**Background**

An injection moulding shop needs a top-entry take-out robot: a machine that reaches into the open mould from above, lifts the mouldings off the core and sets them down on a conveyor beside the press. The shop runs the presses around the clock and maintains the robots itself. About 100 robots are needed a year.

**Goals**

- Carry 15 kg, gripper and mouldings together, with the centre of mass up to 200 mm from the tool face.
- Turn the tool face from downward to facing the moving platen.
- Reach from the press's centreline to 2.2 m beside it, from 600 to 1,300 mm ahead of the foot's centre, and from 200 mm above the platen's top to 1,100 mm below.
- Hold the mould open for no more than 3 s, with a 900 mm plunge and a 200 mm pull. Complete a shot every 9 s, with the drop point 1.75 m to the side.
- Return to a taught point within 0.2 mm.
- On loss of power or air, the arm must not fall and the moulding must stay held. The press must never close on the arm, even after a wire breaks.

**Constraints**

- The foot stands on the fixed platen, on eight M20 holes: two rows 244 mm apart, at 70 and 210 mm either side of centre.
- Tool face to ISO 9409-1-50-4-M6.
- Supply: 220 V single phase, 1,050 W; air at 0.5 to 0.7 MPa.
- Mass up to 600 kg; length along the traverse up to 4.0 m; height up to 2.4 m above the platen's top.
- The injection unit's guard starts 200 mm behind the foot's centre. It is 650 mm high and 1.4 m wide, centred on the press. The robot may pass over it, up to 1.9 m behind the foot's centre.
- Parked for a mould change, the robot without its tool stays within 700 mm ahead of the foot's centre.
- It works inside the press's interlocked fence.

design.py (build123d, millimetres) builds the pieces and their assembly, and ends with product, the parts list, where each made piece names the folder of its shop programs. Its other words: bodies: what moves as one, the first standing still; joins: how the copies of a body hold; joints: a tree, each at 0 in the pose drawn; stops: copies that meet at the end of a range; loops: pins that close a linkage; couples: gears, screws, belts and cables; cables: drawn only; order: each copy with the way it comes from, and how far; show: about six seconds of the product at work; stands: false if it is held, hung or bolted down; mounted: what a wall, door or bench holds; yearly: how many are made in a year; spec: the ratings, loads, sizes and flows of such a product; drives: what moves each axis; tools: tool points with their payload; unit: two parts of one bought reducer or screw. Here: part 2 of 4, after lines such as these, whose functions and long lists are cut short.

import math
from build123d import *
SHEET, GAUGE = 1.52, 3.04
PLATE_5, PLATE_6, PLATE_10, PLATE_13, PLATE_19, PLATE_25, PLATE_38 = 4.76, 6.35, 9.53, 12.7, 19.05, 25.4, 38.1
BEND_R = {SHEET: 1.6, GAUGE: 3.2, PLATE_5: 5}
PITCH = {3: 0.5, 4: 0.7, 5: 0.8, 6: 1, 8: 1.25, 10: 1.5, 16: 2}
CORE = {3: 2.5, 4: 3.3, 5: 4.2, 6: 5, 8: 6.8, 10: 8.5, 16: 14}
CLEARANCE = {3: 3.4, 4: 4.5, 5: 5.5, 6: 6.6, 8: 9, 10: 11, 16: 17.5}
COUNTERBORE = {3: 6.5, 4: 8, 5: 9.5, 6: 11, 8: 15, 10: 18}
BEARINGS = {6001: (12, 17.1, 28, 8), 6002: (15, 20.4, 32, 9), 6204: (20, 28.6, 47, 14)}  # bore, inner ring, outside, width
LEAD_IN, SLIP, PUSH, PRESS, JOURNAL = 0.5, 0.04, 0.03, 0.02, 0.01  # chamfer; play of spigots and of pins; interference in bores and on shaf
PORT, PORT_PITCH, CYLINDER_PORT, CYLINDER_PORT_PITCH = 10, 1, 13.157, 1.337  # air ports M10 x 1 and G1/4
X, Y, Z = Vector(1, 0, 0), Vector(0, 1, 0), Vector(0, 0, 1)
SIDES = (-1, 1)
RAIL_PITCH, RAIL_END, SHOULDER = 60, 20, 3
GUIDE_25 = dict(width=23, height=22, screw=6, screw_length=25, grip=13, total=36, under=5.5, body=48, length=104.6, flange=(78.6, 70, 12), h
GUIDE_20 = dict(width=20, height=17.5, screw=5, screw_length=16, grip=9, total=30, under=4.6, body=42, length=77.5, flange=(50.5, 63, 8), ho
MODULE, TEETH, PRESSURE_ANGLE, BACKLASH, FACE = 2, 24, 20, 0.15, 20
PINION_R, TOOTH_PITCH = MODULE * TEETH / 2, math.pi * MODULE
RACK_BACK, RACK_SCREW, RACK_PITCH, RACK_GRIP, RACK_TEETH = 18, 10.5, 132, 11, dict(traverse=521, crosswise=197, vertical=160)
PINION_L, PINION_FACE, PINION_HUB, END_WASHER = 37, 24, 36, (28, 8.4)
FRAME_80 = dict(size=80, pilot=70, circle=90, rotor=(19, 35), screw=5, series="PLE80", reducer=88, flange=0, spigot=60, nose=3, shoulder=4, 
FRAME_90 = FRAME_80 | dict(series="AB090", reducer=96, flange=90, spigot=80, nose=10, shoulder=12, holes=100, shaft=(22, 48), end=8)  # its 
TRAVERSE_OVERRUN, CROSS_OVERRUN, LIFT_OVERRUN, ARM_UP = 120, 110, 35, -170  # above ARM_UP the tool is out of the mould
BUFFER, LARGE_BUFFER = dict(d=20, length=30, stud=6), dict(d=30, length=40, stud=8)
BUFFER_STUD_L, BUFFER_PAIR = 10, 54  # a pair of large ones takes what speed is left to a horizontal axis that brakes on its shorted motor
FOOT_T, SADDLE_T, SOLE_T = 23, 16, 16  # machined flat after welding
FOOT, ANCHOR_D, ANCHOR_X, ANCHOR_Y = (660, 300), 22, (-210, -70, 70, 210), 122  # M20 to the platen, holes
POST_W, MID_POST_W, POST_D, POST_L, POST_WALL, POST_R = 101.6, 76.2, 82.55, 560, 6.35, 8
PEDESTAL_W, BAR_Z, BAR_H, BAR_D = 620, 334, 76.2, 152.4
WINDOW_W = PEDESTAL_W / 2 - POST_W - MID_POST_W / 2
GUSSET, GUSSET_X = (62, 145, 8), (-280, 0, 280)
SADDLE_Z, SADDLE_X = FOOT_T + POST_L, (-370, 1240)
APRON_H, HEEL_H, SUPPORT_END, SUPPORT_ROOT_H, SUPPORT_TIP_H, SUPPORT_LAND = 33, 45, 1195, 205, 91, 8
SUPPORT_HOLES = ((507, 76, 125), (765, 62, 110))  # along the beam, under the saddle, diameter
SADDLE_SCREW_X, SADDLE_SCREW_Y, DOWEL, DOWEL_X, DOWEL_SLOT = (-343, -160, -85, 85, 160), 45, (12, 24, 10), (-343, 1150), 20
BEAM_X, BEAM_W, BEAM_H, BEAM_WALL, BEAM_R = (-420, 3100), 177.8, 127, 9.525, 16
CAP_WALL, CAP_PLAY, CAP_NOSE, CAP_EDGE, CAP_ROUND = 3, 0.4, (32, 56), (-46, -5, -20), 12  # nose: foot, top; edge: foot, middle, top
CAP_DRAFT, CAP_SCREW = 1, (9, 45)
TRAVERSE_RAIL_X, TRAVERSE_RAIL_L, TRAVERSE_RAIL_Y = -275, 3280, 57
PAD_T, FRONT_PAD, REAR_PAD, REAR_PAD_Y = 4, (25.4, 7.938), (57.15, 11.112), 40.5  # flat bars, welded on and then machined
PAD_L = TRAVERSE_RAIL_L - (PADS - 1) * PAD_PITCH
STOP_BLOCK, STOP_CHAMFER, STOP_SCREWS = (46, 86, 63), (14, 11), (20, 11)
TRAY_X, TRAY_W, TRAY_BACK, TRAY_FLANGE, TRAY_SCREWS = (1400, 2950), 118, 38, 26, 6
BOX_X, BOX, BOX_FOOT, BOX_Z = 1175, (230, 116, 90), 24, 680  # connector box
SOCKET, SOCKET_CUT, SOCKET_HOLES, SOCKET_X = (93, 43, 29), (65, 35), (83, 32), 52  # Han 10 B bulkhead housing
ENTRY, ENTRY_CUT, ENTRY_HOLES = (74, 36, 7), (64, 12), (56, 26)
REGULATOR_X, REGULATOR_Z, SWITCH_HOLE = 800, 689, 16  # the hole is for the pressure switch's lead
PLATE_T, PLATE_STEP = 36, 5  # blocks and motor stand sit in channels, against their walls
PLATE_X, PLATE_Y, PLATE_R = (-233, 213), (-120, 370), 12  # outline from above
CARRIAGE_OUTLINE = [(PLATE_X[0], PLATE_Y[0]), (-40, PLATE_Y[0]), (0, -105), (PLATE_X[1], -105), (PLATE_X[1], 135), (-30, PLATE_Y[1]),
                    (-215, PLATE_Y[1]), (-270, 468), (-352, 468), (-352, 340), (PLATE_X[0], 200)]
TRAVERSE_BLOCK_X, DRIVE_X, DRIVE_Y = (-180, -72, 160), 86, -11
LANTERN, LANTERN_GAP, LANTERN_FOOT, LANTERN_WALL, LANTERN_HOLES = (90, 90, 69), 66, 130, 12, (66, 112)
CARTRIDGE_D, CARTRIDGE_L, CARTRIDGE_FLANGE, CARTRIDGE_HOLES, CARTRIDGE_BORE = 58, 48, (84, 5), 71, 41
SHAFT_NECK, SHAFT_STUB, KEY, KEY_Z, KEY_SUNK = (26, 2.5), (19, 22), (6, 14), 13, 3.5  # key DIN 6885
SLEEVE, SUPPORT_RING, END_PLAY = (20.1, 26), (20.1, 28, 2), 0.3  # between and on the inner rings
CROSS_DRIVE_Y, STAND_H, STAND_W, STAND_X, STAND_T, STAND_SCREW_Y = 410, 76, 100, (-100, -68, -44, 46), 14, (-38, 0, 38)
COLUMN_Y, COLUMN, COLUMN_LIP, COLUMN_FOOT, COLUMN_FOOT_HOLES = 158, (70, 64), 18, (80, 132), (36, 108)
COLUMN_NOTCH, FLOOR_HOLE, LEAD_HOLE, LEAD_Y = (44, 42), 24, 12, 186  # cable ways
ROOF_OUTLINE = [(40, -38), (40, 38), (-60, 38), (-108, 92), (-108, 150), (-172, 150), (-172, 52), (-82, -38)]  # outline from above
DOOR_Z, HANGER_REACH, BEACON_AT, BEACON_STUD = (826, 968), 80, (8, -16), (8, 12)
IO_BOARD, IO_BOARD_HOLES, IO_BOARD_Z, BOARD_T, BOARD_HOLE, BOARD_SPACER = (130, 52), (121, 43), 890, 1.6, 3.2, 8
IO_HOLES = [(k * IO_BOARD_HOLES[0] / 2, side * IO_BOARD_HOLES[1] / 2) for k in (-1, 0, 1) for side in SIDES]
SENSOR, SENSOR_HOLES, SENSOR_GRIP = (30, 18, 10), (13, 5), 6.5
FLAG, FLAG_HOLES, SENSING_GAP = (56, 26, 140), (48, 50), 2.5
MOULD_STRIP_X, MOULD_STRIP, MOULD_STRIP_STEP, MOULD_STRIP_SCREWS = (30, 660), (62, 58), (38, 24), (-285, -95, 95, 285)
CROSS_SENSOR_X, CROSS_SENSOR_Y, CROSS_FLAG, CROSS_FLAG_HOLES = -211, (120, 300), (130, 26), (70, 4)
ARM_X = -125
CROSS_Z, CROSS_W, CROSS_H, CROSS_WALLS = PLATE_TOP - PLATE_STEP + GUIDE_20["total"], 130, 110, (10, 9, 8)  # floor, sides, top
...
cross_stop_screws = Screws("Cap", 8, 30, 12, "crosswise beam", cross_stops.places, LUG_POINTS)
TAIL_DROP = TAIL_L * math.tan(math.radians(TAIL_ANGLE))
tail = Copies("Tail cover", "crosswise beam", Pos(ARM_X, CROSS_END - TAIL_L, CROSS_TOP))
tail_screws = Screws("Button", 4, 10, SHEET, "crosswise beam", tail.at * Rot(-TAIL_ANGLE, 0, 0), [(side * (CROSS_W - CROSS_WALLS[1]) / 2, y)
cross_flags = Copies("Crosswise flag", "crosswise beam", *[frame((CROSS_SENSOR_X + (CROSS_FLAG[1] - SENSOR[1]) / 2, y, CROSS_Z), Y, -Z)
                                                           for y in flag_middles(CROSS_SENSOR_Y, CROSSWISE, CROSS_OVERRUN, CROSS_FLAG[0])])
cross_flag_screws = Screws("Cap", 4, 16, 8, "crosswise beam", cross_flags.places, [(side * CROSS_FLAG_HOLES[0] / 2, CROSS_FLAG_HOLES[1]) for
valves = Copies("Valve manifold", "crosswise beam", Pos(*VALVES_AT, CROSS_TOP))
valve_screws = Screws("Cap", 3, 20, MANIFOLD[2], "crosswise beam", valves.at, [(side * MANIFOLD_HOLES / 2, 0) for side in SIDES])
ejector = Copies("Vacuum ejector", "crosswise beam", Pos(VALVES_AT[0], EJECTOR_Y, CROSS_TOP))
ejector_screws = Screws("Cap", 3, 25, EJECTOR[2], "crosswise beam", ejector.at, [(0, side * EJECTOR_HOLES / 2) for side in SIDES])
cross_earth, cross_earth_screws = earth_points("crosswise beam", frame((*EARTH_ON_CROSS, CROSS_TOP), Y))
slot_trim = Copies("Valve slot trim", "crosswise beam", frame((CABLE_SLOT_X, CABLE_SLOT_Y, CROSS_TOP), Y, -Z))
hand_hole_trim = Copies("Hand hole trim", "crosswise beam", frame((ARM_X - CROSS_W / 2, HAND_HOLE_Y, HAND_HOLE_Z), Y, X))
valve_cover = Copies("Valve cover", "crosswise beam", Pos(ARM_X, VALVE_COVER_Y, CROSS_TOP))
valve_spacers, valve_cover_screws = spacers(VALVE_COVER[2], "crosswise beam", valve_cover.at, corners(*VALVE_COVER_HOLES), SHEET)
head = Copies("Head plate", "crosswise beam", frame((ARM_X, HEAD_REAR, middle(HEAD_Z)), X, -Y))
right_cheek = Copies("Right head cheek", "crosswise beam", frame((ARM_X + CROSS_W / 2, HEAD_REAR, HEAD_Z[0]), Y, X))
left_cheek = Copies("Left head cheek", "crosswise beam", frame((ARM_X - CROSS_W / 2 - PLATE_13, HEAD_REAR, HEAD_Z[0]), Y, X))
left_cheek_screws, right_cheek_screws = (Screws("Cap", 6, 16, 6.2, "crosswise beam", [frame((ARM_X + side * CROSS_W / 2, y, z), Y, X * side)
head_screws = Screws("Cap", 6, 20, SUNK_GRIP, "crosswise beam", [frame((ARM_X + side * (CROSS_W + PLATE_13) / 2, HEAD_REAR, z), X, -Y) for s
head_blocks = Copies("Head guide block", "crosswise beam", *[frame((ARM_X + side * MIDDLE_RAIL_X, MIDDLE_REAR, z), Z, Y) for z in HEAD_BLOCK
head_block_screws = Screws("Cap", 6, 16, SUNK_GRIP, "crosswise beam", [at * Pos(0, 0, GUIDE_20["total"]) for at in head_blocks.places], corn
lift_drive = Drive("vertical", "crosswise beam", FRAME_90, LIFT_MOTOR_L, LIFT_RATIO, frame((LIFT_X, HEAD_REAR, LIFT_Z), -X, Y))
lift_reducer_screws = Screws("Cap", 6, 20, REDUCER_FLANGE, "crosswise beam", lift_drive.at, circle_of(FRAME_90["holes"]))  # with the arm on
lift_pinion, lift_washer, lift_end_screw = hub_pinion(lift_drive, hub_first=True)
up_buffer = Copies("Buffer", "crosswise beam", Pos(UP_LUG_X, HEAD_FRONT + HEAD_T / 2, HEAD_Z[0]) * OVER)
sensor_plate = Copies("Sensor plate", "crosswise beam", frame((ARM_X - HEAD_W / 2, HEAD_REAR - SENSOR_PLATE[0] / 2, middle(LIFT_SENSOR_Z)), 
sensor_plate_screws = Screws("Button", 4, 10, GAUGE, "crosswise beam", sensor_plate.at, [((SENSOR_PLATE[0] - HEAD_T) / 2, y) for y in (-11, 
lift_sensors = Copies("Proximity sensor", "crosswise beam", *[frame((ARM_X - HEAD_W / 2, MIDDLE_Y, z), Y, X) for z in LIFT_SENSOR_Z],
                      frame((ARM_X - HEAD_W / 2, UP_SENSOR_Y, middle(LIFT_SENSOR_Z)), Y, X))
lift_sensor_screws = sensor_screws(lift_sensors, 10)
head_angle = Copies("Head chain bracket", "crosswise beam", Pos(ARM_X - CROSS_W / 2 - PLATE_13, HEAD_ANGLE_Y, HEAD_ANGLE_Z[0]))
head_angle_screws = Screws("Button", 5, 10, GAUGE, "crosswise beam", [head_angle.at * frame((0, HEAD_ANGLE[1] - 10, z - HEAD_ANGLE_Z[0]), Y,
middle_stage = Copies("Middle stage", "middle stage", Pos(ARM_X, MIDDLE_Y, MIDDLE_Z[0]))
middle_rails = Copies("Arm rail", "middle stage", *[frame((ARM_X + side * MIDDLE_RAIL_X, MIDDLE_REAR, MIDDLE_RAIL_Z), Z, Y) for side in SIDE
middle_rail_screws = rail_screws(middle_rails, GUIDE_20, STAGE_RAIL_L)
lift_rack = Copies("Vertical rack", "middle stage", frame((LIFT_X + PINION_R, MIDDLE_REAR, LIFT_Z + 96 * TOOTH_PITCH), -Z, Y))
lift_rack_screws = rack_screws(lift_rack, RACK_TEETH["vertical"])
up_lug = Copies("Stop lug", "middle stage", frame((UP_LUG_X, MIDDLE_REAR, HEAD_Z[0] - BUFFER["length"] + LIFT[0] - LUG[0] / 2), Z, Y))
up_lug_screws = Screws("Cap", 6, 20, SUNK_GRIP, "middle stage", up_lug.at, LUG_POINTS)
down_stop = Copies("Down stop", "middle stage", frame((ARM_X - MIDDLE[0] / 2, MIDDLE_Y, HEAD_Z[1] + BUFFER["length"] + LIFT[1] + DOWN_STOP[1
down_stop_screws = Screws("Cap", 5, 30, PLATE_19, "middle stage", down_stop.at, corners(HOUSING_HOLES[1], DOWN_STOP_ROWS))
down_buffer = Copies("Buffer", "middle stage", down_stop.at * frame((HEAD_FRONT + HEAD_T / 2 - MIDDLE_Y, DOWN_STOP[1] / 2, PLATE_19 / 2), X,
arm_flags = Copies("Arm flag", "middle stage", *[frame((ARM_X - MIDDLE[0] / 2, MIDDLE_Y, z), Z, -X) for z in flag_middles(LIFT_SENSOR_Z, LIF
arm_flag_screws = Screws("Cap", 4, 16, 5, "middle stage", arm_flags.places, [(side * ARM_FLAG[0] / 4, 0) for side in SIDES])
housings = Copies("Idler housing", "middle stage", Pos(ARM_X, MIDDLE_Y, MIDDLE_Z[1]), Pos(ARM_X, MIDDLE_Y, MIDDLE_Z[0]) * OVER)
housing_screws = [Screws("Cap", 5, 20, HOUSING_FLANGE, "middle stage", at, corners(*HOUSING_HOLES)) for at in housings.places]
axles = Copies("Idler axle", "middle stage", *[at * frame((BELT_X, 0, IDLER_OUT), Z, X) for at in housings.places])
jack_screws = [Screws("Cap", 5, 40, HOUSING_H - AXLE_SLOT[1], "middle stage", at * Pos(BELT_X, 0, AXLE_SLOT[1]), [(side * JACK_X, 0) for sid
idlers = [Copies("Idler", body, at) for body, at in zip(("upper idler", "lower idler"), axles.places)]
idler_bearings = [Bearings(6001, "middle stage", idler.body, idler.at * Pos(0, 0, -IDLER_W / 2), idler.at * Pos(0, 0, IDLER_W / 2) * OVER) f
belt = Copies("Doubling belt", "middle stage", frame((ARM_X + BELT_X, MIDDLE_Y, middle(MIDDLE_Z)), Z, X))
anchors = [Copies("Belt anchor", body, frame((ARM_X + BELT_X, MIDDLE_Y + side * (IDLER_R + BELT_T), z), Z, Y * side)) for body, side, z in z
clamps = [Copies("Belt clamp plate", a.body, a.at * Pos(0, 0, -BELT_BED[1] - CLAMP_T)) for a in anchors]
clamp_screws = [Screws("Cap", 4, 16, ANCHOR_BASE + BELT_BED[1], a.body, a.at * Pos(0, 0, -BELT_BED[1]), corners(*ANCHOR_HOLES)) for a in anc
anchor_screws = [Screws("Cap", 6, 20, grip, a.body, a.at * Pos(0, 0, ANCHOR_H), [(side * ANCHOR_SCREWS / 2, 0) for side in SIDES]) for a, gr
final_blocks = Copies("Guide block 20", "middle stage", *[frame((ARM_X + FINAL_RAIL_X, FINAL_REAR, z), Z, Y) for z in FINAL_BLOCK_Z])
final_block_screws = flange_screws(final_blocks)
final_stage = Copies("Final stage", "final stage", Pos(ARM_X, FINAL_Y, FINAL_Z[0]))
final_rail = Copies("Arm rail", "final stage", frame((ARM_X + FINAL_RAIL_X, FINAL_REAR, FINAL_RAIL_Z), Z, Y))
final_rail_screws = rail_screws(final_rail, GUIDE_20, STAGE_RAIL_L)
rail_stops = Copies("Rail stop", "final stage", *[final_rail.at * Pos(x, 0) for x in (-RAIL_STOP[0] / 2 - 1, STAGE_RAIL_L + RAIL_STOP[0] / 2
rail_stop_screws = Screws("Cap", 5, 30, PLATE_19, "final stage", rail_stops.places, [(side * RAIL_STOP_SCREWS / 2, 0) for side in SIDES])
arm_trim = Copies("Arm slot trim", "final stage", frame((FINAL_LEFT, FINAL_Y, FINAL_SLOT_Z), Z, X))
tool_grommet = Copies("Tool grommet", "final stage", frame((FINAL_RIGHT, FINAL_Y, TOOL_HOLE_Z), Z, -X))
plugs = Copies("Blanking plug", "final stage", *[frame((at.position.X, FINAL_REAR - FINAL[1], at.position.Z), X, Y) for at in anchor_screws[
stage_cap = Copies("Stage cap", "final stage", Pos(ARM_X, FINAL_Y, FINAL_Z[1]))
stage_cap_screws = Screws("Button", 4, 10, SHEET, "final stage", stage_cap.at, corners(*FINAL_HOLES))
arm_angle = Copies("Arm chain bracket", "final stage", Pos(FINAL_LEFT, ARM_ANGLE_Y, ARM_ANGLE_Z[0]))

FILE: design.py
arm_angle_screws = Screws("Button", 5, 10, GAUGE, "final stage", [frame((FINAL_LEFT, FINAL_Y, z), Y, -X) for z in ARM_ANGLE_SCREWS])
up_flag = Copies("Arm up flag", "final stage", Pos(FINAL_LEFT, FINAL_Y, middle(LIFT_SENSOR_Z) + 2 * ARM_UP - UP_FLAG_L / 2))
up_flag_screws = Screws("Button", 4, 10, GAUGE, "final stage", up_flag.at * frame((0, 0, 0), Z, -X), [(side * UP_FLAG_SCREWS / 2, 0) for side in SIDES])
coupler_plate = Copies("Coupler plate", "final stage", frame((FINAL_RIGHT, FINAL_Y, middle(COUPLER_Z[1:3])), Z, X))
coupler_plate_screws = Screws("Button", 4, 12, PLATE_5, "final stage", coupler_plate.at, corners(*COUPLER_PLATE_HOLES))
couplers = Copies("Air coupler", "final stage", *[frame((FINAL_RIGHT + PLATE_5, FINAL_Y, z), Z, X) for z in COUPLER_Z])
tool_box = Copies("Terminal cover", "final stage", frame((FINAL_RIGHT, FINAL_Y, TOOL_BOX_Z), Z, X))
tool_box_spacers, tool_box_screws = spacers(TOOL_BOX[2], "final stage", tool_box.at, [(side * TOOL_BOX_HOLES / 2, 0) for side in SIDES], SHEET)
STAGE_SIDE = frame((FINAL_RIGHT, FINAL_Y, TOOL_BOARD_Z), Z, X)
tool_spacers, tool_board_screws = spacers(BOARD_SPACER, "final stage", STAGE_SIDE, TOOL_HOLES, BOARD_T)
tool_board = Copies("Terminal board", "final stage", STAGE_SIDE * Pos(0, 0, BOARD_SPACER))

# Wrist
wrist_top = Copies("Wrist top", "final stage", Pos(ARM_X, FINAL_Y, CYLINDER_TOP))
wrist_screws = Screws("Cap", 5, 20, SUNK_GRIP, "final stage", final_stage.at * OVER, corners(*FINAL_HOLES))
left_wrist, right_wrist = (Copies(name, "final stage", frame((x, FINAL_Y, FINAL_Z[0]), Y, X)) for name, x in (("Left wrist cheek", FINAL_LEFT - PLATE_13), ("Right wrist cheek", FINAL_RIGHT)))
PIVOT_AT = Pos(ARM_X, PIVOT_Y, PIVOT_Z)
tie_bar = Copies("Tie bar", "final stage", Pos(ARM_X, FINAL_Y + WRIST_TOP_Y[0] + TIE_BAR[0] / 2, TIE_BAR_Z))
WRIST_POINTS = [*((tie_bar.at.position.Y, TIE_BAR_Z + side * TIE_BAR_HOLES / 2) for side in SIDES),
                *((FINAL_Y + y, FINAL_Z[0] - WRIST_TOP_T / 2) for y in (*WRIST_TOP_SCREWS, 0)),
                *((PIVOT_Y + middle(STOP_BAR_Y) + side * STOP_BAR_HOLES / 2, PIVOT_Z + middle(STOP_BAR_Z)) for side in SIDES)]
left_wrist_screws, right_wrist_screws = (Screws("Cap", 5, 16, 7, "final stage", [frame((ARM_X + side * FINAL[0] / 2, y, z), Y, X * side) for y, z in WRIST_POINTS]) for side in SIDES)
cylinder = Copies("Flip cylinder", "final stage", Pos(ARM_X, CYLINDER_Y, CYLINDER_TOP))
cylinder_screws = Screws("Cap", 6, 120, CYLINDER[1] - 6, "final stage", cylinder.at * OVER, corners(CYLINDER_HOLES, CYLINDER_HOLES))
flow_controls = Copies("Flow control", "final stage", *[cylinder.at * frame((x, -CYLINDER[0] / 2, -z), X, -Y) for x, z in CYLINDER_PORTS])
reeds = Copies("Reed switch", "final stage", *[cylinder.at * Pos(0, (REED[0] - CYLINDER[0]) / 2, -z) for z in REED_Z])
clevis = Copies("Clevis", "piston", Pos(ARM_X, CYLINDER_Y, CLEVIS_Z))
piston = Copies("Flip piston rod", "piston", clevis.at * Pos(0, 0, CLEVIS_ENDS[1]))
clevis_screw = Screws("Cap", ROD_THREAD[0], 20, 7, "piston", piston.at * OVER, locked=True)
clevis_pin = Copies("Dowel 10x28", "piston", clevis.at * frame((-CLEVIS[0] / 2, 0, 0), Y, X))
CRANK_AT = spot(PIVOT_AT, 0, CRANK_Y, CRANK_Z)
link = Copies("Flip link", "flip link", frame(CRANK_AT - X * (LINK_T / 2), clevis.at.position - CRANK_AT, X))
bushes = Copies("Link bush", "flip link", link.at, link.at * Pos(LINK_L, 0))
flip_block = Copies("Flip block", "wrist", PIVOT_AT)
crank_pin = Copies("Dowel 10x60", "wrist", frame(CRANK_AT - X * EAR_X[1], Y, X))
pivot = Copies("Pivot pin", "wrist", PIVOT_AT * frame((0, 0, 0), -Y, X))
pivot_screw = Copies("Set screw M6x10, thread lock", "wrist", PIVOT_AT * frame((0, PIVOT_FLAT[1] - BEARINGS[6002][0] / 2 - SET_SCREW_L, 0), X, -Y))
shims = Copies("Shim ring", "wrist", *[PIVOT_AT * frame((side * FLIP_W / 2, 0, 0), Y, X * side) for side in SIDES])
pivot_bearings = Bearings(6002, "wrist", "final stage", *[PIVOT_AT * frame((side * FINAL[0] / 2, 0, 0), Y, X * side) for side in SIDES])
stop_bar = Copies("Stop bar", "final stage", PIVOT_AT * Pos(0, middle(STOP_BAR_Y), middle(STOP_BAR_Z)))
stop_bolts = Copies("Stop bolt", "final stage", PIVOT_AT * frame((-STOP_BOLT_X, -STOP_HEAD[1], middle(STOP_BAR_Z)), X, Y), PIVOT_AT * Pos(STOP_BOLT_X, STOP_BOLT_Y, STOP_HEAD[1] - FLIP_Y[0]) * OVER)
lock_nuts = Copies("Lock nut M10", "final stage", PIVOT_AT * frame((-STOP_BOLT_X, STOP_BAR_Y[0], middle(STOP_BAR_Z)), X, -Y), PIVOT_AT * Pos(STOP_BOLT_X, STOP_BOLT_Y, STOP_BAR_Z[1]))
tool_plate = Copies("Tool flange", "wrist", PIVOT_AT * Pos(0, middle(FLIP_Y), FLIP_Z[0]) * OVER)
tool_screws = Screws("Cap", 6, 16, 6.2, "wrist", tool_plate.at, corners(*TOOL_SCREWS))
wrist_cover = Copies("Wrist cover", "final stage", frame((ARM_X, FINAL_Y + WRIST_TOP_Y[0], FINAL_Z[0]), X, -Y))
wrist_cover_screws = Screws("Button", 4, 12, PLATE_5, "final stage", wrist_cover.at, [(side * WRIST_COVER_SCREWS / 2, z) for z in (-WRIST_TOP_T / 2, TIE_BAR_Z + TIE_BAR_HOLES / 2 - FINAL_Z[0]) for side in SIDES])
distributor = Copies("Sensor distributor", "final stage", wrist_cover.at * Pos(0, DISTRIBUTOR_Z - FINAL_Z[0], PLATE_5))
distributor_screws = Screws("Cap", 3, 12, 8, "final stage", distributor.at, [(0, side * DISTRIBUTOR_SCREWS / 2) for side in SIDES])

traverse_chain = Chain("traverse", BIG_LINK, ("base", "carriage"), **TRAVERSE_CHAIN)
cross_chain = Chain("crosswise", SMALL_LINK, ("crosswise beam", "carriage"), **CROSS_CHAIN, screws=(12, 10))
lift_chain = Chain("vertical", SMALL_LINK, ("crosswise beam", "final stage"), **LIFT_CHAIN)
CHAINS, DRIVES = (traverse_chain, cross_chain, lift_chain), (traverse_drive, cross_drive, lift_drive)


# ================================================================ features
ON_BASE = (Align.CENTER, Align.CENTER, Align.MIN)
CUT = Mode.SUBTRACT


def about(width, centre=0):
    return centre - width / 2, centre + width / 2


def fits(number, sliding=False):
    """A ball bearing's journal (k6), its seat in aluminium (N7, or H7 where the outer ring slides in) and its width."""
    bore, _, outside, width = BEARINGS[number]
    return bore + JOURNAL, outside + (JOURNAL if sliding else -PRESS), width


def slab(x, y, z, mode=Mode.ADD):
    """A block between two limits on each axis."""
    with Locations((middle(x), middle(y), middle(z))):
        Box(abs(span(x)), abs(span(y)), abs(span(z)), mode=mode)


def barrel(d, z0, z1, mode=Mode.ADD, at=((0, 0),)):
    """Cylinders along Z, at points or places."""
    with Locations(*at), Locations((0, 0, (z0 + z1) / 2)):
        Cylinder(d / 2, abs(z1 - z0), mode=mode)


def lead_in(d, z, way, at=((0, 0),)):
    """The chamfer at the mouth of a bore that opens toward way along Z."""
    with Locations(*at), Locations(Pos(0, 0, z - way * LEAD_IN) * Rot(90 - 90 * way, 0, 0)):
        Cone(d / 2, d / 2 + LEAD_IN, LEAD_IN, align=ON_BASE, mode=CUT)


def seen_from(piece, others):
    return [piece.at.inverse() * at for at in others.places]


def clearance_holes(piece, *groups, sunk=0):
    """Holes for the screws that pass through the piece, with counterbores that rise by sunk from the heads' seats."""
    for screws in groups:
        barrel(CLEARANCE[screws.d], -screws.grip, 0, CUT, seen_from(piece, screws))
        if sunk:
            barrel(COUNTERBORE[screws.d], 0, sunk, CUT, seen_from(piece, screws))


def threads(d, depth, places, top=0, through=False):
    """Tapped holes down from top; blind ones are drilled three pitches deeper."""
    barrel(d, top - depth, top, CUT, places)
    if not through:
        barrel(CORE[d], top - depth - 3 * PITCH[d], top, CUT, places)


def tapped_holes(piece, *groups, through=0):
    """Threads for the screws that go into the piece: blind, or through a wall of that thickness."""
    for screws in groups:
        depth = through or math.ceil(screws.length - screws.grip + 1.5 * PITCH[screws.d])
        threads(screws.d, depth, seen_from(piece, screws), -screws.grip, bool(through))


def buffer_holes(piece, buffers, size):
    threads(size["stud"], BUFFER_STUD_L + 2, seen_from(piece, buffers))


def outline(points, radius=0, voids=(), plane=Plane.XY):
    """A sketch of a polygon with round corners, less its voids."""
    with BuildSketch(plane) as sketch:
        for ring, mode in ((points, Mode.ADD), *((void, CUT) for void in voids)):
            turn = sum(a[0] * b[1] - a[1] * b[0] for a, b in zip(ring, [*ring[1:], ring[0]]))
            Polygon(*(ring if turn > 0 else ring[::-1]), align=None, mode=mode)
        if radius:
            fillet(sketch.vertices(), radius)
    return sketch.sketch


def rounded(width, height, radius, plane=Plane.XY, at=((0, 0),)):
    with BuildSketch(plane) as sketch:
        with Locations(*at):
            RectangleRounded(width, height, radius)
    return sketch.sketch


def oblong(length, width, plane=Plane.XY, at=((0, 0),), turn=0):
    with BuildSketch(plane) as sketch:
        with Locations(*at):
            SlotOverall(length, width, rotation=turn)
    return sketch.sketch


def hexagon(flats, z=0):
    with BuildSketch(Plane.XY.offset(z)) as sketch:
        RegularPolygon(flats / 2, 6, major_radius=False)
    return sketch.sketch


def box_section(width, height, wall, radius, plane=Plane.XY):
    with BuildSketch(plane) as sketch:
        RectangleRounded(width, height, radius)
        RectangleRounded(width - 2 * wall, height - 2 * wall, radius - wall, mode=CUT)
    return sketch.sketch


def folded(points, t, plane=Plane.XY):
    """The section of a bent sheet that lies to the left of the line through the points."""
    line = [Vector(p) for p in points]
    ways = [(b - a).normalized() for a, b in zip(line, line[1:])]
    lefts = [Z.cross(way) for way in (ways[0], *ways, ways[-1])]
    other = [p + (a + b) * (t / (1 + a.dot(b))) for p, a, b in zip(line, lefts, lefts[1:])]
    with BuildSketch(plane) as sketch:
        Polygon(*line, *other[::-1], align=None)
        for k in range(1, len(line) - 1):
            outer, inner = (line[k], other[k]) if ways[k - 1].cross(ways[k]).Z > 0 else (other[k], line[k])
            fillet(sketch.vertices().sort_by_distance(inner)[0], BEND_R[t])
            fillet(sketch.vertices().sort_by_distance(outer)[0], BEND_R[t] + t)
    return sketch.sketch


def hood(length, width, depth):
    """A sheet with four flanges folded down to Z = 0; depth is the room inside."""
    top, corner = depth + SHEET, 2 * (BEND_R[SHEET] + SHEET) + 1
    for across, along, plane in ((length, width, Plane.XZ), (width, length, Plane.YZ)):
        extrude(folded([(across / 2, 0), (across / 2, top), (-across / 2, top), (-across / 2, 0)], SHEET, plane), (along - corner) / 2, both=True)


def gear(z):
    """The involute pinion's section, with a tooth on +X."""
    alpha = math.radians(PRESSURE_ANGLE)
    base, root, tip = PINION_R * math.cos(alpha), PINION_R - 1.25 * MODULE, PINION_R + MODULE

    def flank(r, tooth, side):
        roll = math.acos(base / max(r, base))
        half = (TOOTH_PITCH / 2 - BACKLASH) / (2 * PINION_R) + math.tan(alpha) - alpha - math.tan(roll) + roll
        return Vector(r, 0).rotate(Axis.Z, 360 * tooth / TEETH + side * math.degrees(half))

    with BuildSketch(Plane.XY.offset(z)) as sketch:
        with BuildLine():
            for tooth in range(TEETH):
                for side in SIDES:
                    Line(flank(root, tooth, side), flank(base, tooth, side))
                    ThreePointArc(*(flank(r, tooth, side) for r in (base, PINION_R, tip)))
                RadiusArc(flank(tip, tooth, -1), flank(tip, tooth, 1), -tip)
                RadiusArc(flank(root, tooth, 1), flank(root, tooth + 1, -1), -root)
        make_face()
    return sketch.sketch


# ================================================================ pedestal and traverse beam
def make_foot_plate():
    with BuildPart() as part:
        extrude(rounded(*FOOT, 12), FOOT_T)
        barrel(ANCHOR_D, 0, FOOT_T, CUT, [(x, side * ANCHOR_Y) for x in ANCHOR_X for side in SIDES])
    return part.part


def make_post():
    with BuildPart() as part:
        extrude(box_section(POST_W, POST_D, POST_WALL, POST_R), POST_L)
    return part.part


def make_middle_post():
    with BuildPart() as part:
        extrude(box_section(MID_POST_W, POST_D, POST_WALL, POST_R), POST_L)
    return part.part


def make_cross_bar():
    with BuildPart() as part:
        extrude(box_section(BAR_D, BAR_H, POST_WALL, POST_R), WINDOW_W)
    return part.part


def make_gusset():
    width, height, toe = GUSSET
    with BuildPart() as part:
        extrude(outline([(toe, 0), (width, 0), (width, toe), (toe, height), (0, height), (0, toe)]), PLATE_6)  # the heel is sniped to clear the post's bead
    return part.part


def support_plate(openings):
    edge = PEDESTAL_W / 2
    with BuildPart() as part:
        extrude(outline([(SADDLE_X[0], 0), (SADDLE_X[0], -HEEL_H), (POST_W - edge - POST_R, -HEEL_H), (POST_W - edge - POST_R, -APRON_H), (edge - POST_W + POST_R, -APRON_H),
                         (edge - POST_W + POST_R, -SUPPORT_ROOT_H), (edge, -SUPPORT_ROOT_H), (SUPPORT_END, -SUPPORT_TIP_H), (SUPPORT_END, 0)]), PLATE_6)
        for x, down, d in openings:
            barrel(d, 0, PLATE_6, CUT, [(x, -down)])
    return part.part


def make_support_side():
    return support_plate(SUPPORT_HOLES)


def make_support_back():
    return support_plate(())


def make_support_floor():
    reach = SUPPORT_END - SUPPORT_LAND - PEDESTAL_W / 2
    slope = math.atan2(SUPPORT_ROOT_H - SUPPORT_TIP_H, reach)
    with BuildPart() as part:
        extrude(folded([(PLATE_5 * math.sin(slope) - reach, SUPPORT_LAND - SUPPORT_ROOT_H), (0, SUPPORT_LAND - SUPPORT_TIP_H), (0, 0)], PLATE_5, Plane.XZ), POST_D, both=True)
    return part.part


def make_saddle_plate():
    with BuildPart() as part:
        extrude(rounded(span(SADDLE_X), BEAM_W, 3), SADDLE_T)
        clearance_holes(saddle, saddle_screws)
        barrel(DOWEL[0] - PRESS, -DOWEL[1], DOWEL[1], CUT, seen_from(saddle, dowels))
    return part.part

def make_sole_plate():
    """One dowel stands in a hole and the other in a slot, so their distance is free."""
    hole, slot = ([(x - middle(SADDLE_X), 0)] for x in DOWEL_X)
    with BuildPart() as part:
        extrude(rounded(span(SADDLE_X), BEAM_W, 3), SOLE_T)
        tapped_holes(sole, saddle_screws, through=SOLE_T)
        barrel(DOWEL[0] + PUSH, 0, SOLE_T, CUT, hole)
        extrude(oblong(DOWEL_SLOT, DOWEL[0] + SLIP, at=slot), SOLE_T, mode=CUT)
    return part.part


def make_traverse_beam():
    with BuildPart() as part:
        extrude(box_section(BEAM_W, BEAM_H, BEAM_WALL, BEAM_R, Plane.YZ), span(BEAM_X) / 2, both=True)
        barrel(CLEARANCE[16], -BEAM_H / 2, 0, CUT, [(x - middle(BEAM_X), y) for x, y in SADDLE_POINTS])  # the sole's tap runs out here
        tapped_holes(beam, traverse_rail_screws, traverse_rack_screws, through=PAD_T + BEAM_WALL)
        tapped_holes(beam, stop_block_screws, cap_screws, tray_screws, box_screws, beam_earth_screws, regulator_screws, traverse_flag_screws, mould_strip_screws, through=BEAM_WALL)
    return part.part


def make_front_rail_pad():
    with BuildPart() as part:
        slab((0, PAD_L), about(FRONT_PAD[0]), (0, PAD_T))
        tapped_holes(front_pads, traverse_rail_screws, through=PAD_T)
    return part.part


def pad_rib():
    """The rib on the rear pad: the rack's back lies against one side and the master rail against the other."""
    return DRIVE_Y + PINION_R + RACK_BACK - REAR_PAD_Y, TRAVERSE_RAIL_Y - GUIDE_25["width"] / 2 - REAR_PAD_Y


def make_rear_rail_pad():
    with BuildPart() as part:
        slab((0, PAD_L), about(REAR_PAD[0]), (0, PAD_T))
        slab((0, PAD_L), pad_rib(), (0, PAD_T + SHOULDER))
        tapped_holes(rear_pads, traverse_rail_screws, traverse_rack_screws, through=PAD_T)
    return part.part


def cap_body(wall):
    """The cap's outside, or with wall = 0 the room in it: the beam's section with draft, closed by a leaning nose with round edges."""
    height, lean, back = BEAM_H + CAP_PLAY, math.atan2(span(CAP_NOSE), BEAM_H), CAP_NOSE[1]
    nose = Plane((middle(CAP_NOSE) + wall - CAP_WALL, 0, height / 2), z_dir=(math.cos(lean), 0, -math.sin(lean)))
    skin = wall + back * math.tan(math.radians(CAP_DRAFT))
    with BuildPart() as part:
        with BuildSketch(Plane.YZ.offset(-back)), Locations((0, height / 2)):
            Rectangle(BEAM_W + 2 * (CAP_PLAY + skin), height + 2 * skin)
        extrude(amount=3 * back, taper=CAP_DRAFT)
        fillet(part.edges().group_by(Axis.X)[1], BEAM_R + wall)
        split(bisect_by=nose, keep=Keep.BOTTOM)
        fillet(part.faces().sort_by(Axis.X)[-1].edges(), CAP_ROUND + wall - CAP_WALL)
    return part.part


def behind_cap_rim():
    """All that lies behind the rim, which sweeps round the beam's end."""
    rim, back = [(CAP_EDGE[0], 5), (CAP_EDGE[1], 0.6 * BEAM_H), (CAP_EDGE[2], BEAM_H - 1)], -3 * CAP_NOSE[1]
    with BuildPart() as part:
        with BuildSketch(Plane.XZ):
            with BuildLine():
                ThreePointArc(*rim)
                Polyline(rim[2], (CAP_EDGE[2], 2 * BEAM_H), (back, 2 * BEAM_H), (back, -BEAM_H), (CAP_EDGE[0], -BEAM_H), rim[0])
            make_face()
        extrude(amount=BEAM_W, both=True)
    return part.part


def cap_moulding():
    with BuildPart() as part:
        add(cap_body(CAP_WALL))
        add(cap_body(0), mode=CUT)
        add(behind_cap_rim(), mode=CUT)
    return part.part


def make_end_cap():
    with BuildPart() as part:
        add(cap_moulding())
        clearance_holes(caps, cap_screws)
    return part.part


def make_buffer_block():
    (length, width, height), (run, drop) = STOP_BLOCK, STOP_CHAMFER
    with BuildPart() as part:
        extrude(outline([(0, 0), (length, 0), (length, height - drop), (length - run, height), (0, height)], plane=Plane.XZ), width / 2, both=True)
        clearance_holes(stop_blocks, stop_block_screws, sunk=height)
        buffer_holes(stop_blocks, traverse_buffers, LARGE_BUFFER)
    return part.part


def make_chain_tray():
    """Its outer flange is the target of the sensor which proves that the arm is outside the press."""
    top = FLAG_TOP - TRAY_Z
    with BuildPart() as part:
        extrude(folded([(GAUGE, -TRAY_BACK), (GAUGE, 0), (TRAY_W, 0), (TRAY_W, top), (TRAY_W + TRAY_FLANGE, top)], GAUGE, Plane.YZ), span(TRAY_X) / 2, both=True)
        clearance_holes(tray, tray_screws, traverse_chain.start_screws)
    return part.part


def make_connector_box():
    half, depth = BOX[0] / 2, BOX[1]
    with BuildPart() as part:
        extrude(folded([(half + BOX_FOOT, GAUGE), (half, GAUGE), (half, depth), (-half, depth), (-half, GAUGE), (-half - BOX_FOOT, GAUGE)], GAUGE), BOX[2] / 2, both=True)
        for size, piece in ((SOCKET_CUT, power_socket), (SOCKET_CUT, signal_socket), (ENTRY_CUT, entry)):
            extrude(rounded(*size, 3, Plane(seen_from(box, piece)[0])), -GAUGE, mode=CUT)
        barrel(SWITCH_HOLE, 0, GAUGE, CUT, seen_from(box, grommet))
        clearance_holes(box, box_screws, socket_screws, entry_screws)
    return part.part


def make_connector_box_lid():
    with BuildPart() as part:
        extrude(rounded(BOX[0] - 2 * GAUGE, BOX[1] - GAUGE, 5), GAUGE)
    return part.part


def make_sensor_flag():
    with BuildPart() as part:
        extrude(folded([(0, FLAG[1]), (0, 0), (FLAG[0], 0)], PLATE_5, Plane.XZ), FLAG[2] / 2, both=True)
        clearance_holes(traverse_flags, traverse_flag_screws)
    return part.part


def make_mould_area_strip():
    """Its sensor lets the arm go down into the open mould; it never releases the press. The strip steps out under the track of the limit sensors."""
    (reach, height), (step, drop) = MOULD_STRIP, MOULD_STRIP_STEP
    with BuildPart() as part:
        extrude(folded([(reach, 0), (step, 0), (step, -drop), (0, -drop), (0, -height)], GAUGE, Plane.YZ), span(MOULD_STRIP_X) / 2, both=True)
        clearance_holes(mould_strip, mould_strip_screws)
    return part.part


# ================================================================ carriage
def plate_channels():
    """Between their walls: the traverse blocks' channel below; the crosswise blocks' and the motor stand's on top."""
    rear, foot = TRAVERSE_RAIL_Y + GUIDE_25["flange"][1] / 2, stand.at.position.X
    return (-rear - 1, rear), about(2 * CROSS_RAIL_X + GUIDE_20["flange"][1], ARM_X), (foot + STAND_X[0], foot + STAND_X[2] + 2)


def make_carriage_plate():
    (below, *above), through = plate_channels(), about(2 * span(PLATE_Y))
    with BuildPart() as part:
        extrude(outline(CARRIAGE_OUTLINE, PLATE_R), PLATE_T)
        slab(through, below, (0, PLATE_STEP), CUT)
        for walls in above:
            slab(walls, through, (PLATE_T - PLATE_STEP, PLATE_T), CUT)
        for d, at in ((CARTRIDGE_D, (DRIVE_X, DRIVE_Y)), (FLOOR_HOLE, (0, COLUMN_Y)), (LEAD_HOLE, (CROSS_SENSOR_X, LEAD_Y))):
            barrel(d, 0, PLATE_T, CUT, [at])
        lead_in(CARTRIDGE_D, PLATE_T, 1, [(DRIVE_X, DRIVE_Y)])
        clearance_holes(plate, traverse_block_screws, sunk=PLATE_T)
        tapped_holes(plate, cross_block_screws, lantern_screws, stand_screws, column_screws, cartridge_screws, traverse_sensor_screws, cross_sensor_screws, plate_earth_screws)
        buffer_holes(plate, cross_buffers, LARGE_BUFFER)
    return part.part


def make_bearing_cartridge():
    """Its spigot centres the pinion in the carriage, and its flange centres the lantern on the pinion."""
    with BuildPart() as part:
        barrel(CARTRIDGE_D - SLIP, -CARTRIDGE_L, 0)
        barrel(CARTRIDGE_FLANGE[0] - SLIP, -CARTRIDGE_FLANGE[1], 0)
        ends = part.edges().filter_by(GeomType.CIRCLE).sort_by(Axis.Z)
        chamfer([ends[0], ends[-1]], LEAD_IN)
        barrel(CARTRIDGE_BORE, -CARTRIDGE_L, 0, CUT)
        for z, way, sliding in ((0, 1, True), (-CARTRIDGE_L, -1, False)):
            _, seat, width = fits(6204, sliding)
            barrel(seat, z, z - way * (width + END_PLAY * sliding), CUT)
            lead_in(seat, z, way)
        clearance_holes(cartridge, cartridge_screws)
    return part.part


def make_bearing_sleeve():
    return make_ring(*SLEEVE, CARTRIDGE_L - 2 * BEARINGS[6204][3])


def make_traverse_pinion_shaft():
    with BuildPart() as part:
        for d, top in ((fits(6204)[0], SUPPORT_RING[2] - LEAD_IN), SHAFT_STUB):
            barrel(d, -CARTRIDGE_L, top)
            chamfer(part.edges().sort_by(Axis.Z)[-1], LEAD_IN)
        barrel(SHAFT_NECK[0], -CARTRIDGE_L - SHAFT_NECK[1], -CARTRIDGE_L)
        extrude(gear(-CARTRIDGE_L - SHAFT_NECK[1] - FACE), FACE, dir=Z)
        extrude(oblong(KEY[1], KEY[0], Plane(seen_from(pinion_shaft, shaft_key)[0])), KEY[0], mode=CUT)
    return part.part


def make_hub_pinion():
    """For a reducer's keyed shaft (DIN 6885)."""
    bore, (key_w, key_h) = FRAME_90["shaft"][0], FRAME_90["key"]
    with BuildPart() as part:
        barrel(PINION_HUB, PINION_FACE, PINION_L)
        chamfer(part.edges().sort_by(Axis.Z)[-1], LEAD_IN)
        extrude(gear(0), PINION_FACE, dir=Z)
        barrel(bore + JOURNAL, 0, PINION_L, CUT)
        for z, way in ((0, -1), (PINION_L, 1)):
            lead_in(bore, z, way)
        slab((0, bore / 2 + key_h), about(key_w), (0, PINION_L), CUT)
    return part.part


def make_lantern():
    with BuildPart() as part:
        Box(*LANTERN, align=ON_BASE)
        Box(LANTERN[0], LANTERN_FOOT, LANTERN_WALL, align=ON_BASE)
        Box(LANTERN[0], LANTERN_GAP, LANTERN[2] - LANTERN_WALL, align=ON_BASE, mode=CUT)
        barrel(FRAME_80["spigot"], 0, LANTERN[2], CUT)
        lead_in(FRAME_80["spigot"], LANTERN[2], 1)
        barrel(CARTRIDGE_FLANGE[0], 0, CARTRIDGE_FLANGE[1] + 1, CUT)  # bored in line with the reducer's seat
        lead_in(CARTRIDGE_FLANGE[0], 0, -1)
        clearance_holes(lantern, lantern_screws, traverse_reducer_screws)
    return part.part


def make_motor_stand():
    toe, back, front, nose = STAND_X
    with BuildPart() as part:
        extrude(outline([(toe, 0), (front, 0), (front, STAND_H - STAND_T), (nose, STAND_H - STAND_T), (nose, STAND_H), (back, STAND_H), (back, STAND_T), (toe, STAND_T)], plane=Plane.XZ), STAND_W / 2, both=True)
        barrel(FRAME_90["spigot"], 0, STAND_H, CUT)
        lead_in(FRAME_90["spigot"], STAND_H, 1)
        clearance_holes(stand, stand_screws)
        tapped_holes(stand, cross_reducer_screws, through=STAND_T)
    return part.part


def make_column_foot():
    with BuildPart() as part:
        extrude(rounded(*COLUMN_FOOT, 6), PLATE_6)
        barrel(FLOOR_HOLE, 0, PLATE_6, CUT)
        clearance_holes(column_foot, column_screws)
    return part.part


def make_column():
    x, y, height = COLUMN[0] / 2, COLUMN[1] / 2, span(COLUMN_Z)
    with BuildPart() as part:
        extrude(folded([(x - GAUGE, y + COLUMN_LIP), (x - GAUGE, y), (-x, y), (-x, -y), (x - GAUGE, -y), (x - GAUGE, -y - COLUMN_LIP)], GAUGE), height)
        extrude(rounded(COLUMN_NOTCH[0], 2 * COLUMN_NOTCH[1], 5, Plane.YZ, [(0, height)]), -x, mode=CUT)
        clearance_holes(column, hanger_screws)
        tapped_holes(column, door_screws, through=GAUGE)
        threads(3, GAUGE, seen_from(column, io_spacers), through=True)
    return part.part


def make_column_roof():
    with BuildPart() as part:
        extrude(outline(ROOF_OUTLINE, 6), PLATE_6)
        tapped_holes(roof, cross_chain.end_screws, through=PLATE_6)
        barrel(CLEARANCE[BEACON_STUD[0]], 0, PLATE_6, CUT, [BEACON_AT])
    return part.part


def make_column_door():
    with BuildPart() as part:
        extrude(rounded(COLUMN[1] + 2 * COLUMN_LIP, span(DOOR_Z), 4), SHEET)
        clearance_holes(door, door_screws)
    return part.part


def make_chain_hanger():
    with BuildPart() as part:
        extrude(folded([(0, HANGER_REACH), (0, 0), (HANGER_REACH, 0)], GAUGE, Plane.XZ), COLUMN[1] / 2 + COLUMN_LIP, both=True)
        clearance_holes(hanger, hanger_screws, traverse_chain.end_screws)
    return part.part


def make_io_board():
    with BuildPart() as part:
        Box(*IO_BOARD, BOARD_T, align=ON_BASE)
        barrel(BOARD_HOLE, 0, BOARD_T, CUT, IO_HOLES)
    return part.part


# ================================================================ crosswise beam and head
def cross_section(stock=0):
    """Outline and void of the crosswise extrusion; stock is left on the seats and shoulders of rails and rack."""
    x, keel, (floor, side, top) = CROSS_W / 2, KEEL[0] / 2, CROSS_WALLS
    rail, rack, step = GUIDE_20["width"] / 2 - CROSS_RAIL_X, -x - RACK_SHOULDER - stock, LEDGE[1] + RACK_SHOULDER
    return ([(-x - LEDGE[0], -stock), (rail - stock, -stock), (rail - stock, -SHOULDER - stock), (rail + RAIL_RIB, -SHOULDER - stock), (rail + RAIL_RIB, 0), (-keel, 0),
             (-keel, -KEEL[1]), (keel, -KEEL[1]), (keel, -stock), (x, -stock), (x, CROSS_H), (-x, CROSS_H), (-x, step), (rack, step), (rack, LEDGE[1] + stock), (-x - LEDGE[0], LEDGE[1] + stock)],
            [(side - x, floor), (x - side, floor), (x - side, CROSS_H - top), (side - x, CROSS_H - top)])


def make_crosswise_beam():
    length, (section, void) = CROSS_END - HEAD_REAR, cross_section()
    with BuildPart() as part:
        extrude(outline(section, voids=[void], plane=Plane.XZ), -length)
        extrude(outline([(length - TAIL_L, CROSS_H), (length, CROSS_H - TAIL_DROP), (length, CROSS_H)], plane=Plane.YZ), CROSS_W, both=True, mode=CUT)
        # The rack's shoulder gives way to the left cheek.
        extrude(oblong(2 * (CHEEK_FOOT[0] + 1) + CHEEK_ROOM, CHEEK_ROOM, Plane.YZ.offset(-CROSS_W / 2), [(0, LEDGE[1] + CHEEK_ROOM / 2)]), -RACK_SHOULDER, mode=CUT)
        for size, trim, wall in ((CABLE_SLOT, slot_trim, CROSS_WALLS[2]), (HAND_HOLE, hand_hole_trim, CROSS_WALLS[1])):
            extrude(oblong(*size, Plane(seen_from(cross_beam, trim)[0])), wall, mode=CUT)
        tapped_holes(cross_beam, cross_rail_screws, cross_rack_screws, left_cheek_screws, right_cheek_screws, cross_flag_screws, valve_screws, ejector_screws,
                     cross_earth_screws, cross_chain.start_screws, through=CROSS_WALLS[0])
        threads(3, CROSS_WALLS[2], seen_from(cross_beam, valve_spacers), through=True)
        tapped_holes(cross_beam, cross_stop_screws, tail_screws)
    return part.part


def make_tail_cover():
    over = 1  # the bend's radius clears the beam's edge
    with BuildPart() as part:
        extrude(folded([(0, 0), (TAIL_L + over, -TAIL_DROP * (1 + over / TAIL_L)), (TAIL_L + over, -CROSS_H)], SHEET, Plane.YZ), CROSS_W / 2, both=True)
        clearance_holes(tail, tail_screws)
    return part.part


def make_stop_lug():
    with BuildPart() as part:
        Box(*LUG, align=ON_BASE)
        clearance_holes(up_lug, up_lug_screws, sunk=LUG[2])
    return part.part


def make_crosswise_stop():
    with BuildPart() as part:
        Box(*CROSS_STOP, align=ON_BASE)
        clearance_holes(cross_stops, cross_stop_screws, sunk=CROSS_STOP[2])
    return part.part


def make_crosswise_flag():
    with BuildPart() as part:
        extrude(rounded(*CROSS_FLAG, 3), PLATE_13)
        clearance_holes(cross_flags, cross_flag_screws, sunk=PLATE_13)
    return part.part


def make_valve_cover():
    with BuildPart() as part:
        hood(*VALVE_COVER)
        extrude(rounded(VALVE_NOTCH[0], 2 * VALVE_NOTCH[1], 5, Plane.XZ, [(CROSS_CHAIN["fixed"][0] - ARM_X + 6, 0)]), -VALVE_COVER[1], mode=CUT)
        clearance_holes(valve_cover, valve_cover_screws)
    return part.part


def make_head_plate():
    axis = [(LIFT_X - ARM_X, LIFT_Z - middle(HEAD_Z))]
    with BuildPart() as part:
        Box(HEAD_W, span(HEAD_Z), HEAD_T, align=ON_BASE)
        slab((HEAD_SHOULDER_X, HEAD_W / 2), about(span(HEAD_Z)), (0, HEAD_T + SHOULDER))
        barrel(FRAME_90["spigot"], 0, HEAD_T, CUT, axis)
        lead_in(FRAME_90["spigot"], 0, -1, axis)
        barrel(ACCESS_D, 0, ANCHOR_H + HEAD_T, CUT, seen_from(head, clamp_screws[0]))
        clearance_holes(head, head_screws, head_block_screws, anchor_screws[0], sunk=HEAD_T)
        tapped_holes(head, lift_reducer_screws, through=HEAD_T)
        tapped_holes(head, sensor_plate_screws)
        buffer_holes(head, up_buffer, BUFFER)
    return part.part


def head_cheek(piece, screws, low, *tapped):
    with BuildPart() as part:
        with BuildSketch() as sketch:
            Polygon((0, low), (CHEEK_FOOT[0], low), CHEEK_FOOT, (CHEEK_NECK, CHEEK_FOOT[1]), (CHEEK_NECK, CHEEK_H), (0, CHEEK_H), align=None)
            fillet(sketch.vertices().sort_by_distance((CHEEK_NECK, CHEEK_H))[0], CHEEK_R)
            fillet(sketch.vertices().sort_by_distance((CHEEK_NECK, CHEEK_FOOT[1]))[0], 10)
        extrude(amount=PLATE_13)
        clearance_holes(piece, screws, sunk=PLATE_13)
        tapped_holes(piece, head_screws)
        tapped_holes(piece, *tapped, through=PLATE_13)
    return part.part


def make_right_head_cheek():
    return head_cheek(right_cheek, right_cheek_screws, 0)


def make_left_head_cheek():
    return head_cheek(left_cheek, left_cheek_screws, CROSS_Z + LEDGE[1] - HEAD_Z[0], head_angle_screws)  # it stands on the rack's ledge


def make_end_washer():
    with BuildPart() as part:
        barrel(END_WASHER[0], 0, PLATE_5)
        barrel(END_WASHER[1], 0, PLATE_5, CUT)
    return part.part


def make_sensor_plate():
    with BuildPart() as part:
        extrude(rounded(*SENSOR_PLATE, 4), GAUGE)
        clearance_holes(sensor_plate, sensor_plate_screws)
        tapped_holes(sensor_plate, lift_sensor_screws, through=GAUGE)
    return part.part


def make_head_chain_bracket():
    with BuildPart() as part:
        extrude(folded([(-HEAD_ANGLE[0], 0), (0, 0), (0, HEAD_ANGLE[1])], GAUGE), span(HEAD_ANGLE_Z))
        clearance_holes(head_angle, head_angle_screws, lift_chain.start_screws)
    return part.part


# ================================================================ telescopic arm
def middle_section(stock=0):
    """Outline and void of the middle stage: a belt channel in front and one behind; stock is left on both faces and their shoulders."""
    x, y, (left, right), (side, web) = MIDDLE[0] / 2, MIDDLE[1] / 2, about(CHANNEL_W, BELT_X), MIDDLE_WEBS
    seat, top, rebate, wall = y + stock, y + stock + SHOULDER, y - WASHER_REBATE[1], y - STAGE_WALL
    rack, rail, block = MIDDLE_RIB[0] - stock, MIDDLE_RIB[1] + stock, MIDDLE_SHOULDER_X - stock
    rear = [(x, seat), (rail, seat), (rail, top), (rack, top), (rack, seat), (right + WASHER_REBATE[0], seat), (right + WASHER_REBATE[0], rebate), (right, rebate)]
    front = [(x, top), (block, top), (block, seat), (right, seat)]
    channel = [(right, CHANNEL_FLOOR), (left, CHANNEL_FLOOR), (left, seat), (-x, seat)]
    inner = [(x - web, wall), (right + web, wall), (right + web, CHANNEL_FLOOR - web), (left - web, CHANNEL_FLOOR - web), (left - web, wall), (side - x, wall)]
    return [behind + [(u, -v) for u, v in ahead[::-1]] for behind, ahead in ((rear + channel, front + channel), (inner, inner))]


def make_middle_stage():
    section, void = middle_section()
    with BuildPart() as part:
        extrude(outline(section, voids=[void]), span(MIDDLE_Z))
        tapped_holes(middle_stage, middle_rail_screws, lift_rack_screws, up_lug_screws, arm_flag_screws, through=STAGE_WALL)
        tapped_holes(middle_stage, final_block_screws, down_stop_screws, *housing_screws)
    return part.part


def make_idler_housing():
    with BuildPart() as part:
        Box(*MIDDLE, HOUSING_FLANGE, align=ON_BASE)
        slab((-MIDDLE[0] / 2, HOUSING_TOWER[0]), about(HOUSING_TOWER[1]), (0, HOUSING_H))
        chamfer(part.edges().filter_by(Axis.X).group_by(Axis.Z)[-1], HOUSING_CHAMFER)
        slab(about(HOUSING_SLOT[0], BELT_X), about(MIDDLE[1]), (0, HOUSING_SLOT[1]), CUT)
        slab(about(MIDDLE[0]), about(AXLE_SLOT[0]), (0, AXLE_SLOT[1]), CUT)  # the axle slides here as the belt is tensioned
        clearance_holes(housings, housing_screws[0], jack_screws[0])
    return part.part


def make_idler():
    _, seat, width = fits(6001)
    with BuildPart() as part:
        barrel(2 * IDLER_R, *about(IDLER_W))
        for side in SIDES:
            end = side * IDLER_W / 2
            barrel(IDLER_FLANGE[0], end, end - side * IDLER_FLANGE[1])
            barrel(seat, end, end - side * width, CUT)
            lead_in(seat, end, side)
        barrel(IDLER_BORE, *about(IDLER_W), CUT)
    return part.part


def make_idler_axle():
    journal, _, width = fits(6001)
    with BuildPart() as part:
        barrel(journal, *about(AXLE_L))
        chamfer(part.edges().filter_by(GeomType.CIRCLE), LEAD_IN)
        barrel(AXLE_COLLAR, *about(IDLER_W - 2 * width))
        tapped_holes(axles, jack_screws[0], through=AXLE_SLOT[1])
    return part.part


def make_belt_anchor():
    with BuildPart() as part:
        slab(about(ANCHOR[0]), about(ANCHOR[1]), (-BELT_BED[1], ANCHOR_BASE))
        Box(ANCHOR[0], ANCHOR_WEB, ANCHOR_H, align=ON_BASE)
        slab(about(ANCHOR[0]), about(BELT_BED[0]), (-BELT_BED[1], 0), CUT)  # the clamp plate seats on the lands beside the belt, and squeezes its back by 0.1
        clearance_holes(anchors[0], clamp_screws[0])
        tapped_holes(anchors[0], anchor_screws[0])
    return part.part


def clamp_grooves():
    return [((k - CLAMP_TEETH // 2) * BELT_PITCH, 0) for k in range(CLAMP_TEETH)]

def make_belt_clamp_plate():
    with BuildPart() as part:
        Box(*ANCHOR, CLAMP_T, align=ON_BASE)
        with Locations(Pos(0, 0, CLAMP_T - CLAMP_GAP[1])), Locations(*clamp_grooves()):
            Box(CLAMP_GAP[0], ANCHOR[1], CLAMP_GAP[1], align=ON_BASE, mode=CUT)  # AT5 tooth gaps
        tapped_holes(clamps[0], clamp_screws[0], through=CLAMP_T)
    return part.part


def make_down_stop():
    with BuildPart() as part:
        extrude(rounded(*DOWN_STOP, 3, at=[(HEAD_REAR + 3 - MIDDLE_Y - DOWN_STOP[0] / 2, 0)]), PLATE_19)
        clearance_holes(down_stop, down_stop_screws)
        buffer_holes(down_stop, down_buffer, BUFFER)
    return part.part


def make_arm_flag():
    with BuildPart() as part:
        extrude(rounded(*ARM_FLAG, 3), PLATE_10)
        clearance_holes(arm_flags, arm_flag_screws, sunk=PLATE_10)
    return part.part


def final_section(stock=0):
    """Outline and void of the final stage, whose corners take the end screws; stock is left on the rail's seat and shoulder."""
    x, y, (side, front), past_screws = FINAL[0] / 2, FINAL[1] / 2, FINAL_WALLS, FINAL_RAIL_X + 3.5
    half = [(x - FINAL_CORNER, front - y), (x - FINAL_CORNER, FINAL_CORNER - y), (x - side, FINAL_CORNER - y), (x - side, y - FINAL_CORNER), (past_screws, y - FINAL_CORNER), (past_screws, y - STAGE_WALL)]
    seat, rail = y + stock, FINAL_SHOULDER_X - stock
    return [(-x, -y), (x, -y), (x, seat + SHOULDER), (rail, seat + SHOULDER), (rail, seat), (-x, seat)], half + [(-u, v) for u, v in half[::-1]]


def make_final_stage():
    section, void = final_section()
    with BuildPart() as part:
        extrude(outline(section, voids=[void]), span(FINAL_Z))
        extrude(oblong(*FINAL_SLOT, Plane.YZ, [(0, FINAL_SLOT_Z - FINAL_Z[0])], 90), -FINAL[0], mode=CUT)
        extrude(oblong(*COUPLER_WINDOW, Plane(seen_from(final_stage, coupler_plate)[0])), -FINAL_WALLS[0], mode=CUT)
        barrel(TOOL_HOLE, 0, FINAL[0], CUT, [frame((0, 0, TOOL_HOLE_Z - FINAL_Z[0]), Y, X)])
        clearance_holes(final_stage, anchor_screws[1])
        barrel(ACCESS_D, 0, FINAL[1], CUT, seen_from(final_stage, anchor_screws[1]))
        tapped_holes(final_stage, final_rail_screws, rail_stop_screws, arm_angle_screws, up_flag_screws, through=STAGE_WALL)
        tapped_holes(final_stage, wrist_screws, stage_cap_screws, coupler_plate_screws)
        threads(3, FINAL_WALLS[0], seen_from(final_stage, tool_spacers) + seen_from(final_stage, tool_box_spacers), through=True)
    return part.part


def make_coupler_plate():
    """The tool's hoses are drawn out through the window behind it and pushed into the couplers before it is screwed on."""
    with BuildPart() as part:
        extrude(rounded(*COUPLER_PLATE, 3), PLATE_5)
        threads(PORT, PLATE_5, seen_from(coupler_plate, couplers), through=True)
        clearance_holes(coupler_plate, coupler_plate_screws)
    return part.part


def make_arm_up_flag():
    """It rides on the final stage, so its sensor proves where the tool is, whatever the belt does."""
    (toe, web, tip), face = UP_FLAG_Y, ARM_X - HEAD_W / 2 + SENSOR[2] + SENSING_GAP - FINAL_LEFT
    with BuildPart() as part:
        extrude(folded([(0, toe), (0, web), (face + GAUGE, web), (face + GAUGE, tip)], GAUGE), UP_FLAG_L / 2, both=True)
        clearance_holes(up_flag, up_flag_screws)
    return part.part


def make_rail_stop():
    with BuildPart() as part:
        extrude(rounded(*RAIL_STOP, 3), PLATE_19)
        clearance_holes(rail_stops, rail_stop_screws)
    return part.part


def make_stage_cap():
    with BuildPart() as part:
        extrude(rounded(*FINAL, 2), SHEET)
        clearance_holes(stage_cap, stage_cap_screws)
    return part.part


def make_arm_chain_bracket():
    with BuildPart() as part:
        extrude(folded([(-ARM_ANGLE[0], 0), (0, 0), (0, ARM_ANGLE[1])], GAUGE), span(ARM_ANGLE_Z))
        extrude(outline([(-ARM_ANGLE[0], 0), (ARM_ANGLE_TAPER[0] - ARM_ANGLE[0], 0), (-ARM_ANGLE[0], ARM_ANGLE_TAPER[1])], plane=Plane.XZ), -GAUGE, mode=CUT)
        extrude(oblong(*TIE_SLOT, Plane.XZ, TIE_SLOTS, 90), -GAUGE, mode=CUT)  # for cable ties
        clearance_holes(arm_angle, arm_angle_screws, lift_chain.end_screws)
    return part.part


def make_terminal_cover():
    with BuildPart() as part:
        hood(*TOOL_BOX)
        extrude(rounded(*TOOL_WINDOW, 3, Plane.XY.offset(TOOL_BOX[2]), [(TOOL_BOARD_Z - TOOL_BOX_Z, 0)]), SHEET, mode=CUT)
        clearance_holes(tool_box, tool_box_screws)
    return part.part


def make_terminal_board():
    with BuildPart() as part:
        Box(*TOOL_BOARD, BOARD_T, align=ON_BASE)
        barrel(BOARD_HOLE, 0, BOARD_T, CUT, TOOL_HOLES)
    return part.part


# ================================================================ wrist
def make_wrist_top():
    with BuildPart() as part:
        slab(about(FINAL[0]), WRIST_TOP_Y, (0, WRIST_TOP_T))
        extrude(oblong(*HOSE_SLOT, at=[(0, HOSE_Y)]), WRIST_TOP_T, mode=CUT)
        clearance_holes(wrist_top, wrist_screws, sunk=WRIST_TOP_T)
        tapped_holes(wrist_top, cylinder_screws, through=WRIST_TOP_T)
        tapped_holes(wrist_top, left_wrist_screws, right_wrist_screws, wrist_cover_screws)
    return part.part


def wrist_cheek(piece, screws, bearing):
    _, seat, width = fits(6002, sliding=True)
    at = [seen_from(piece, pivot_bearings.outer)[bearing]]
    with BuildPart() as part:
        extrude(outline(WRIST_OUTLINE + [(-y, z) for y, z in WRIST_OUTLINE[::-1]], 4), PLATE_13)
        barrel(seat, 0, width, CUT, at)
        barrel(PIVOT_RELIEF, 0, width + 1, CUT, at)  # the floor clears the inner ring
        lead_in(seat, 0, -1, at)
        clearance_holes(piece, screws, sunk=PLATE_13)
    return part.part


def make_left_wrist_cheek():
    return wrist_cheek(left_wrist, left_wrist_screws, 0)


def make_right_wrist_cheek():
    return wrist_cheek(right_wrist, right_wrist_screws, 1)


def make_stop_bar():
    with BuildPart() as part:
        Box(FINAL[0], span(STOP_BAR_Y), span(STOP_BAR_Z))
        threads(*STOP_BOLT, seen_from(stop_bar, stop_bolts), through=True)
        tapped_holes(stop_bar, left_wrist_screws, right_wrist_screws)
    return part.part


def make_tie_bar():
    with BuildPart() as part:
        Box(FINAL[0], *TIE_BAR)
        tapped_holes(tie_bar, left_wrist_screws, right_wrist_screws, wrist_cover_screws)
    return part.part
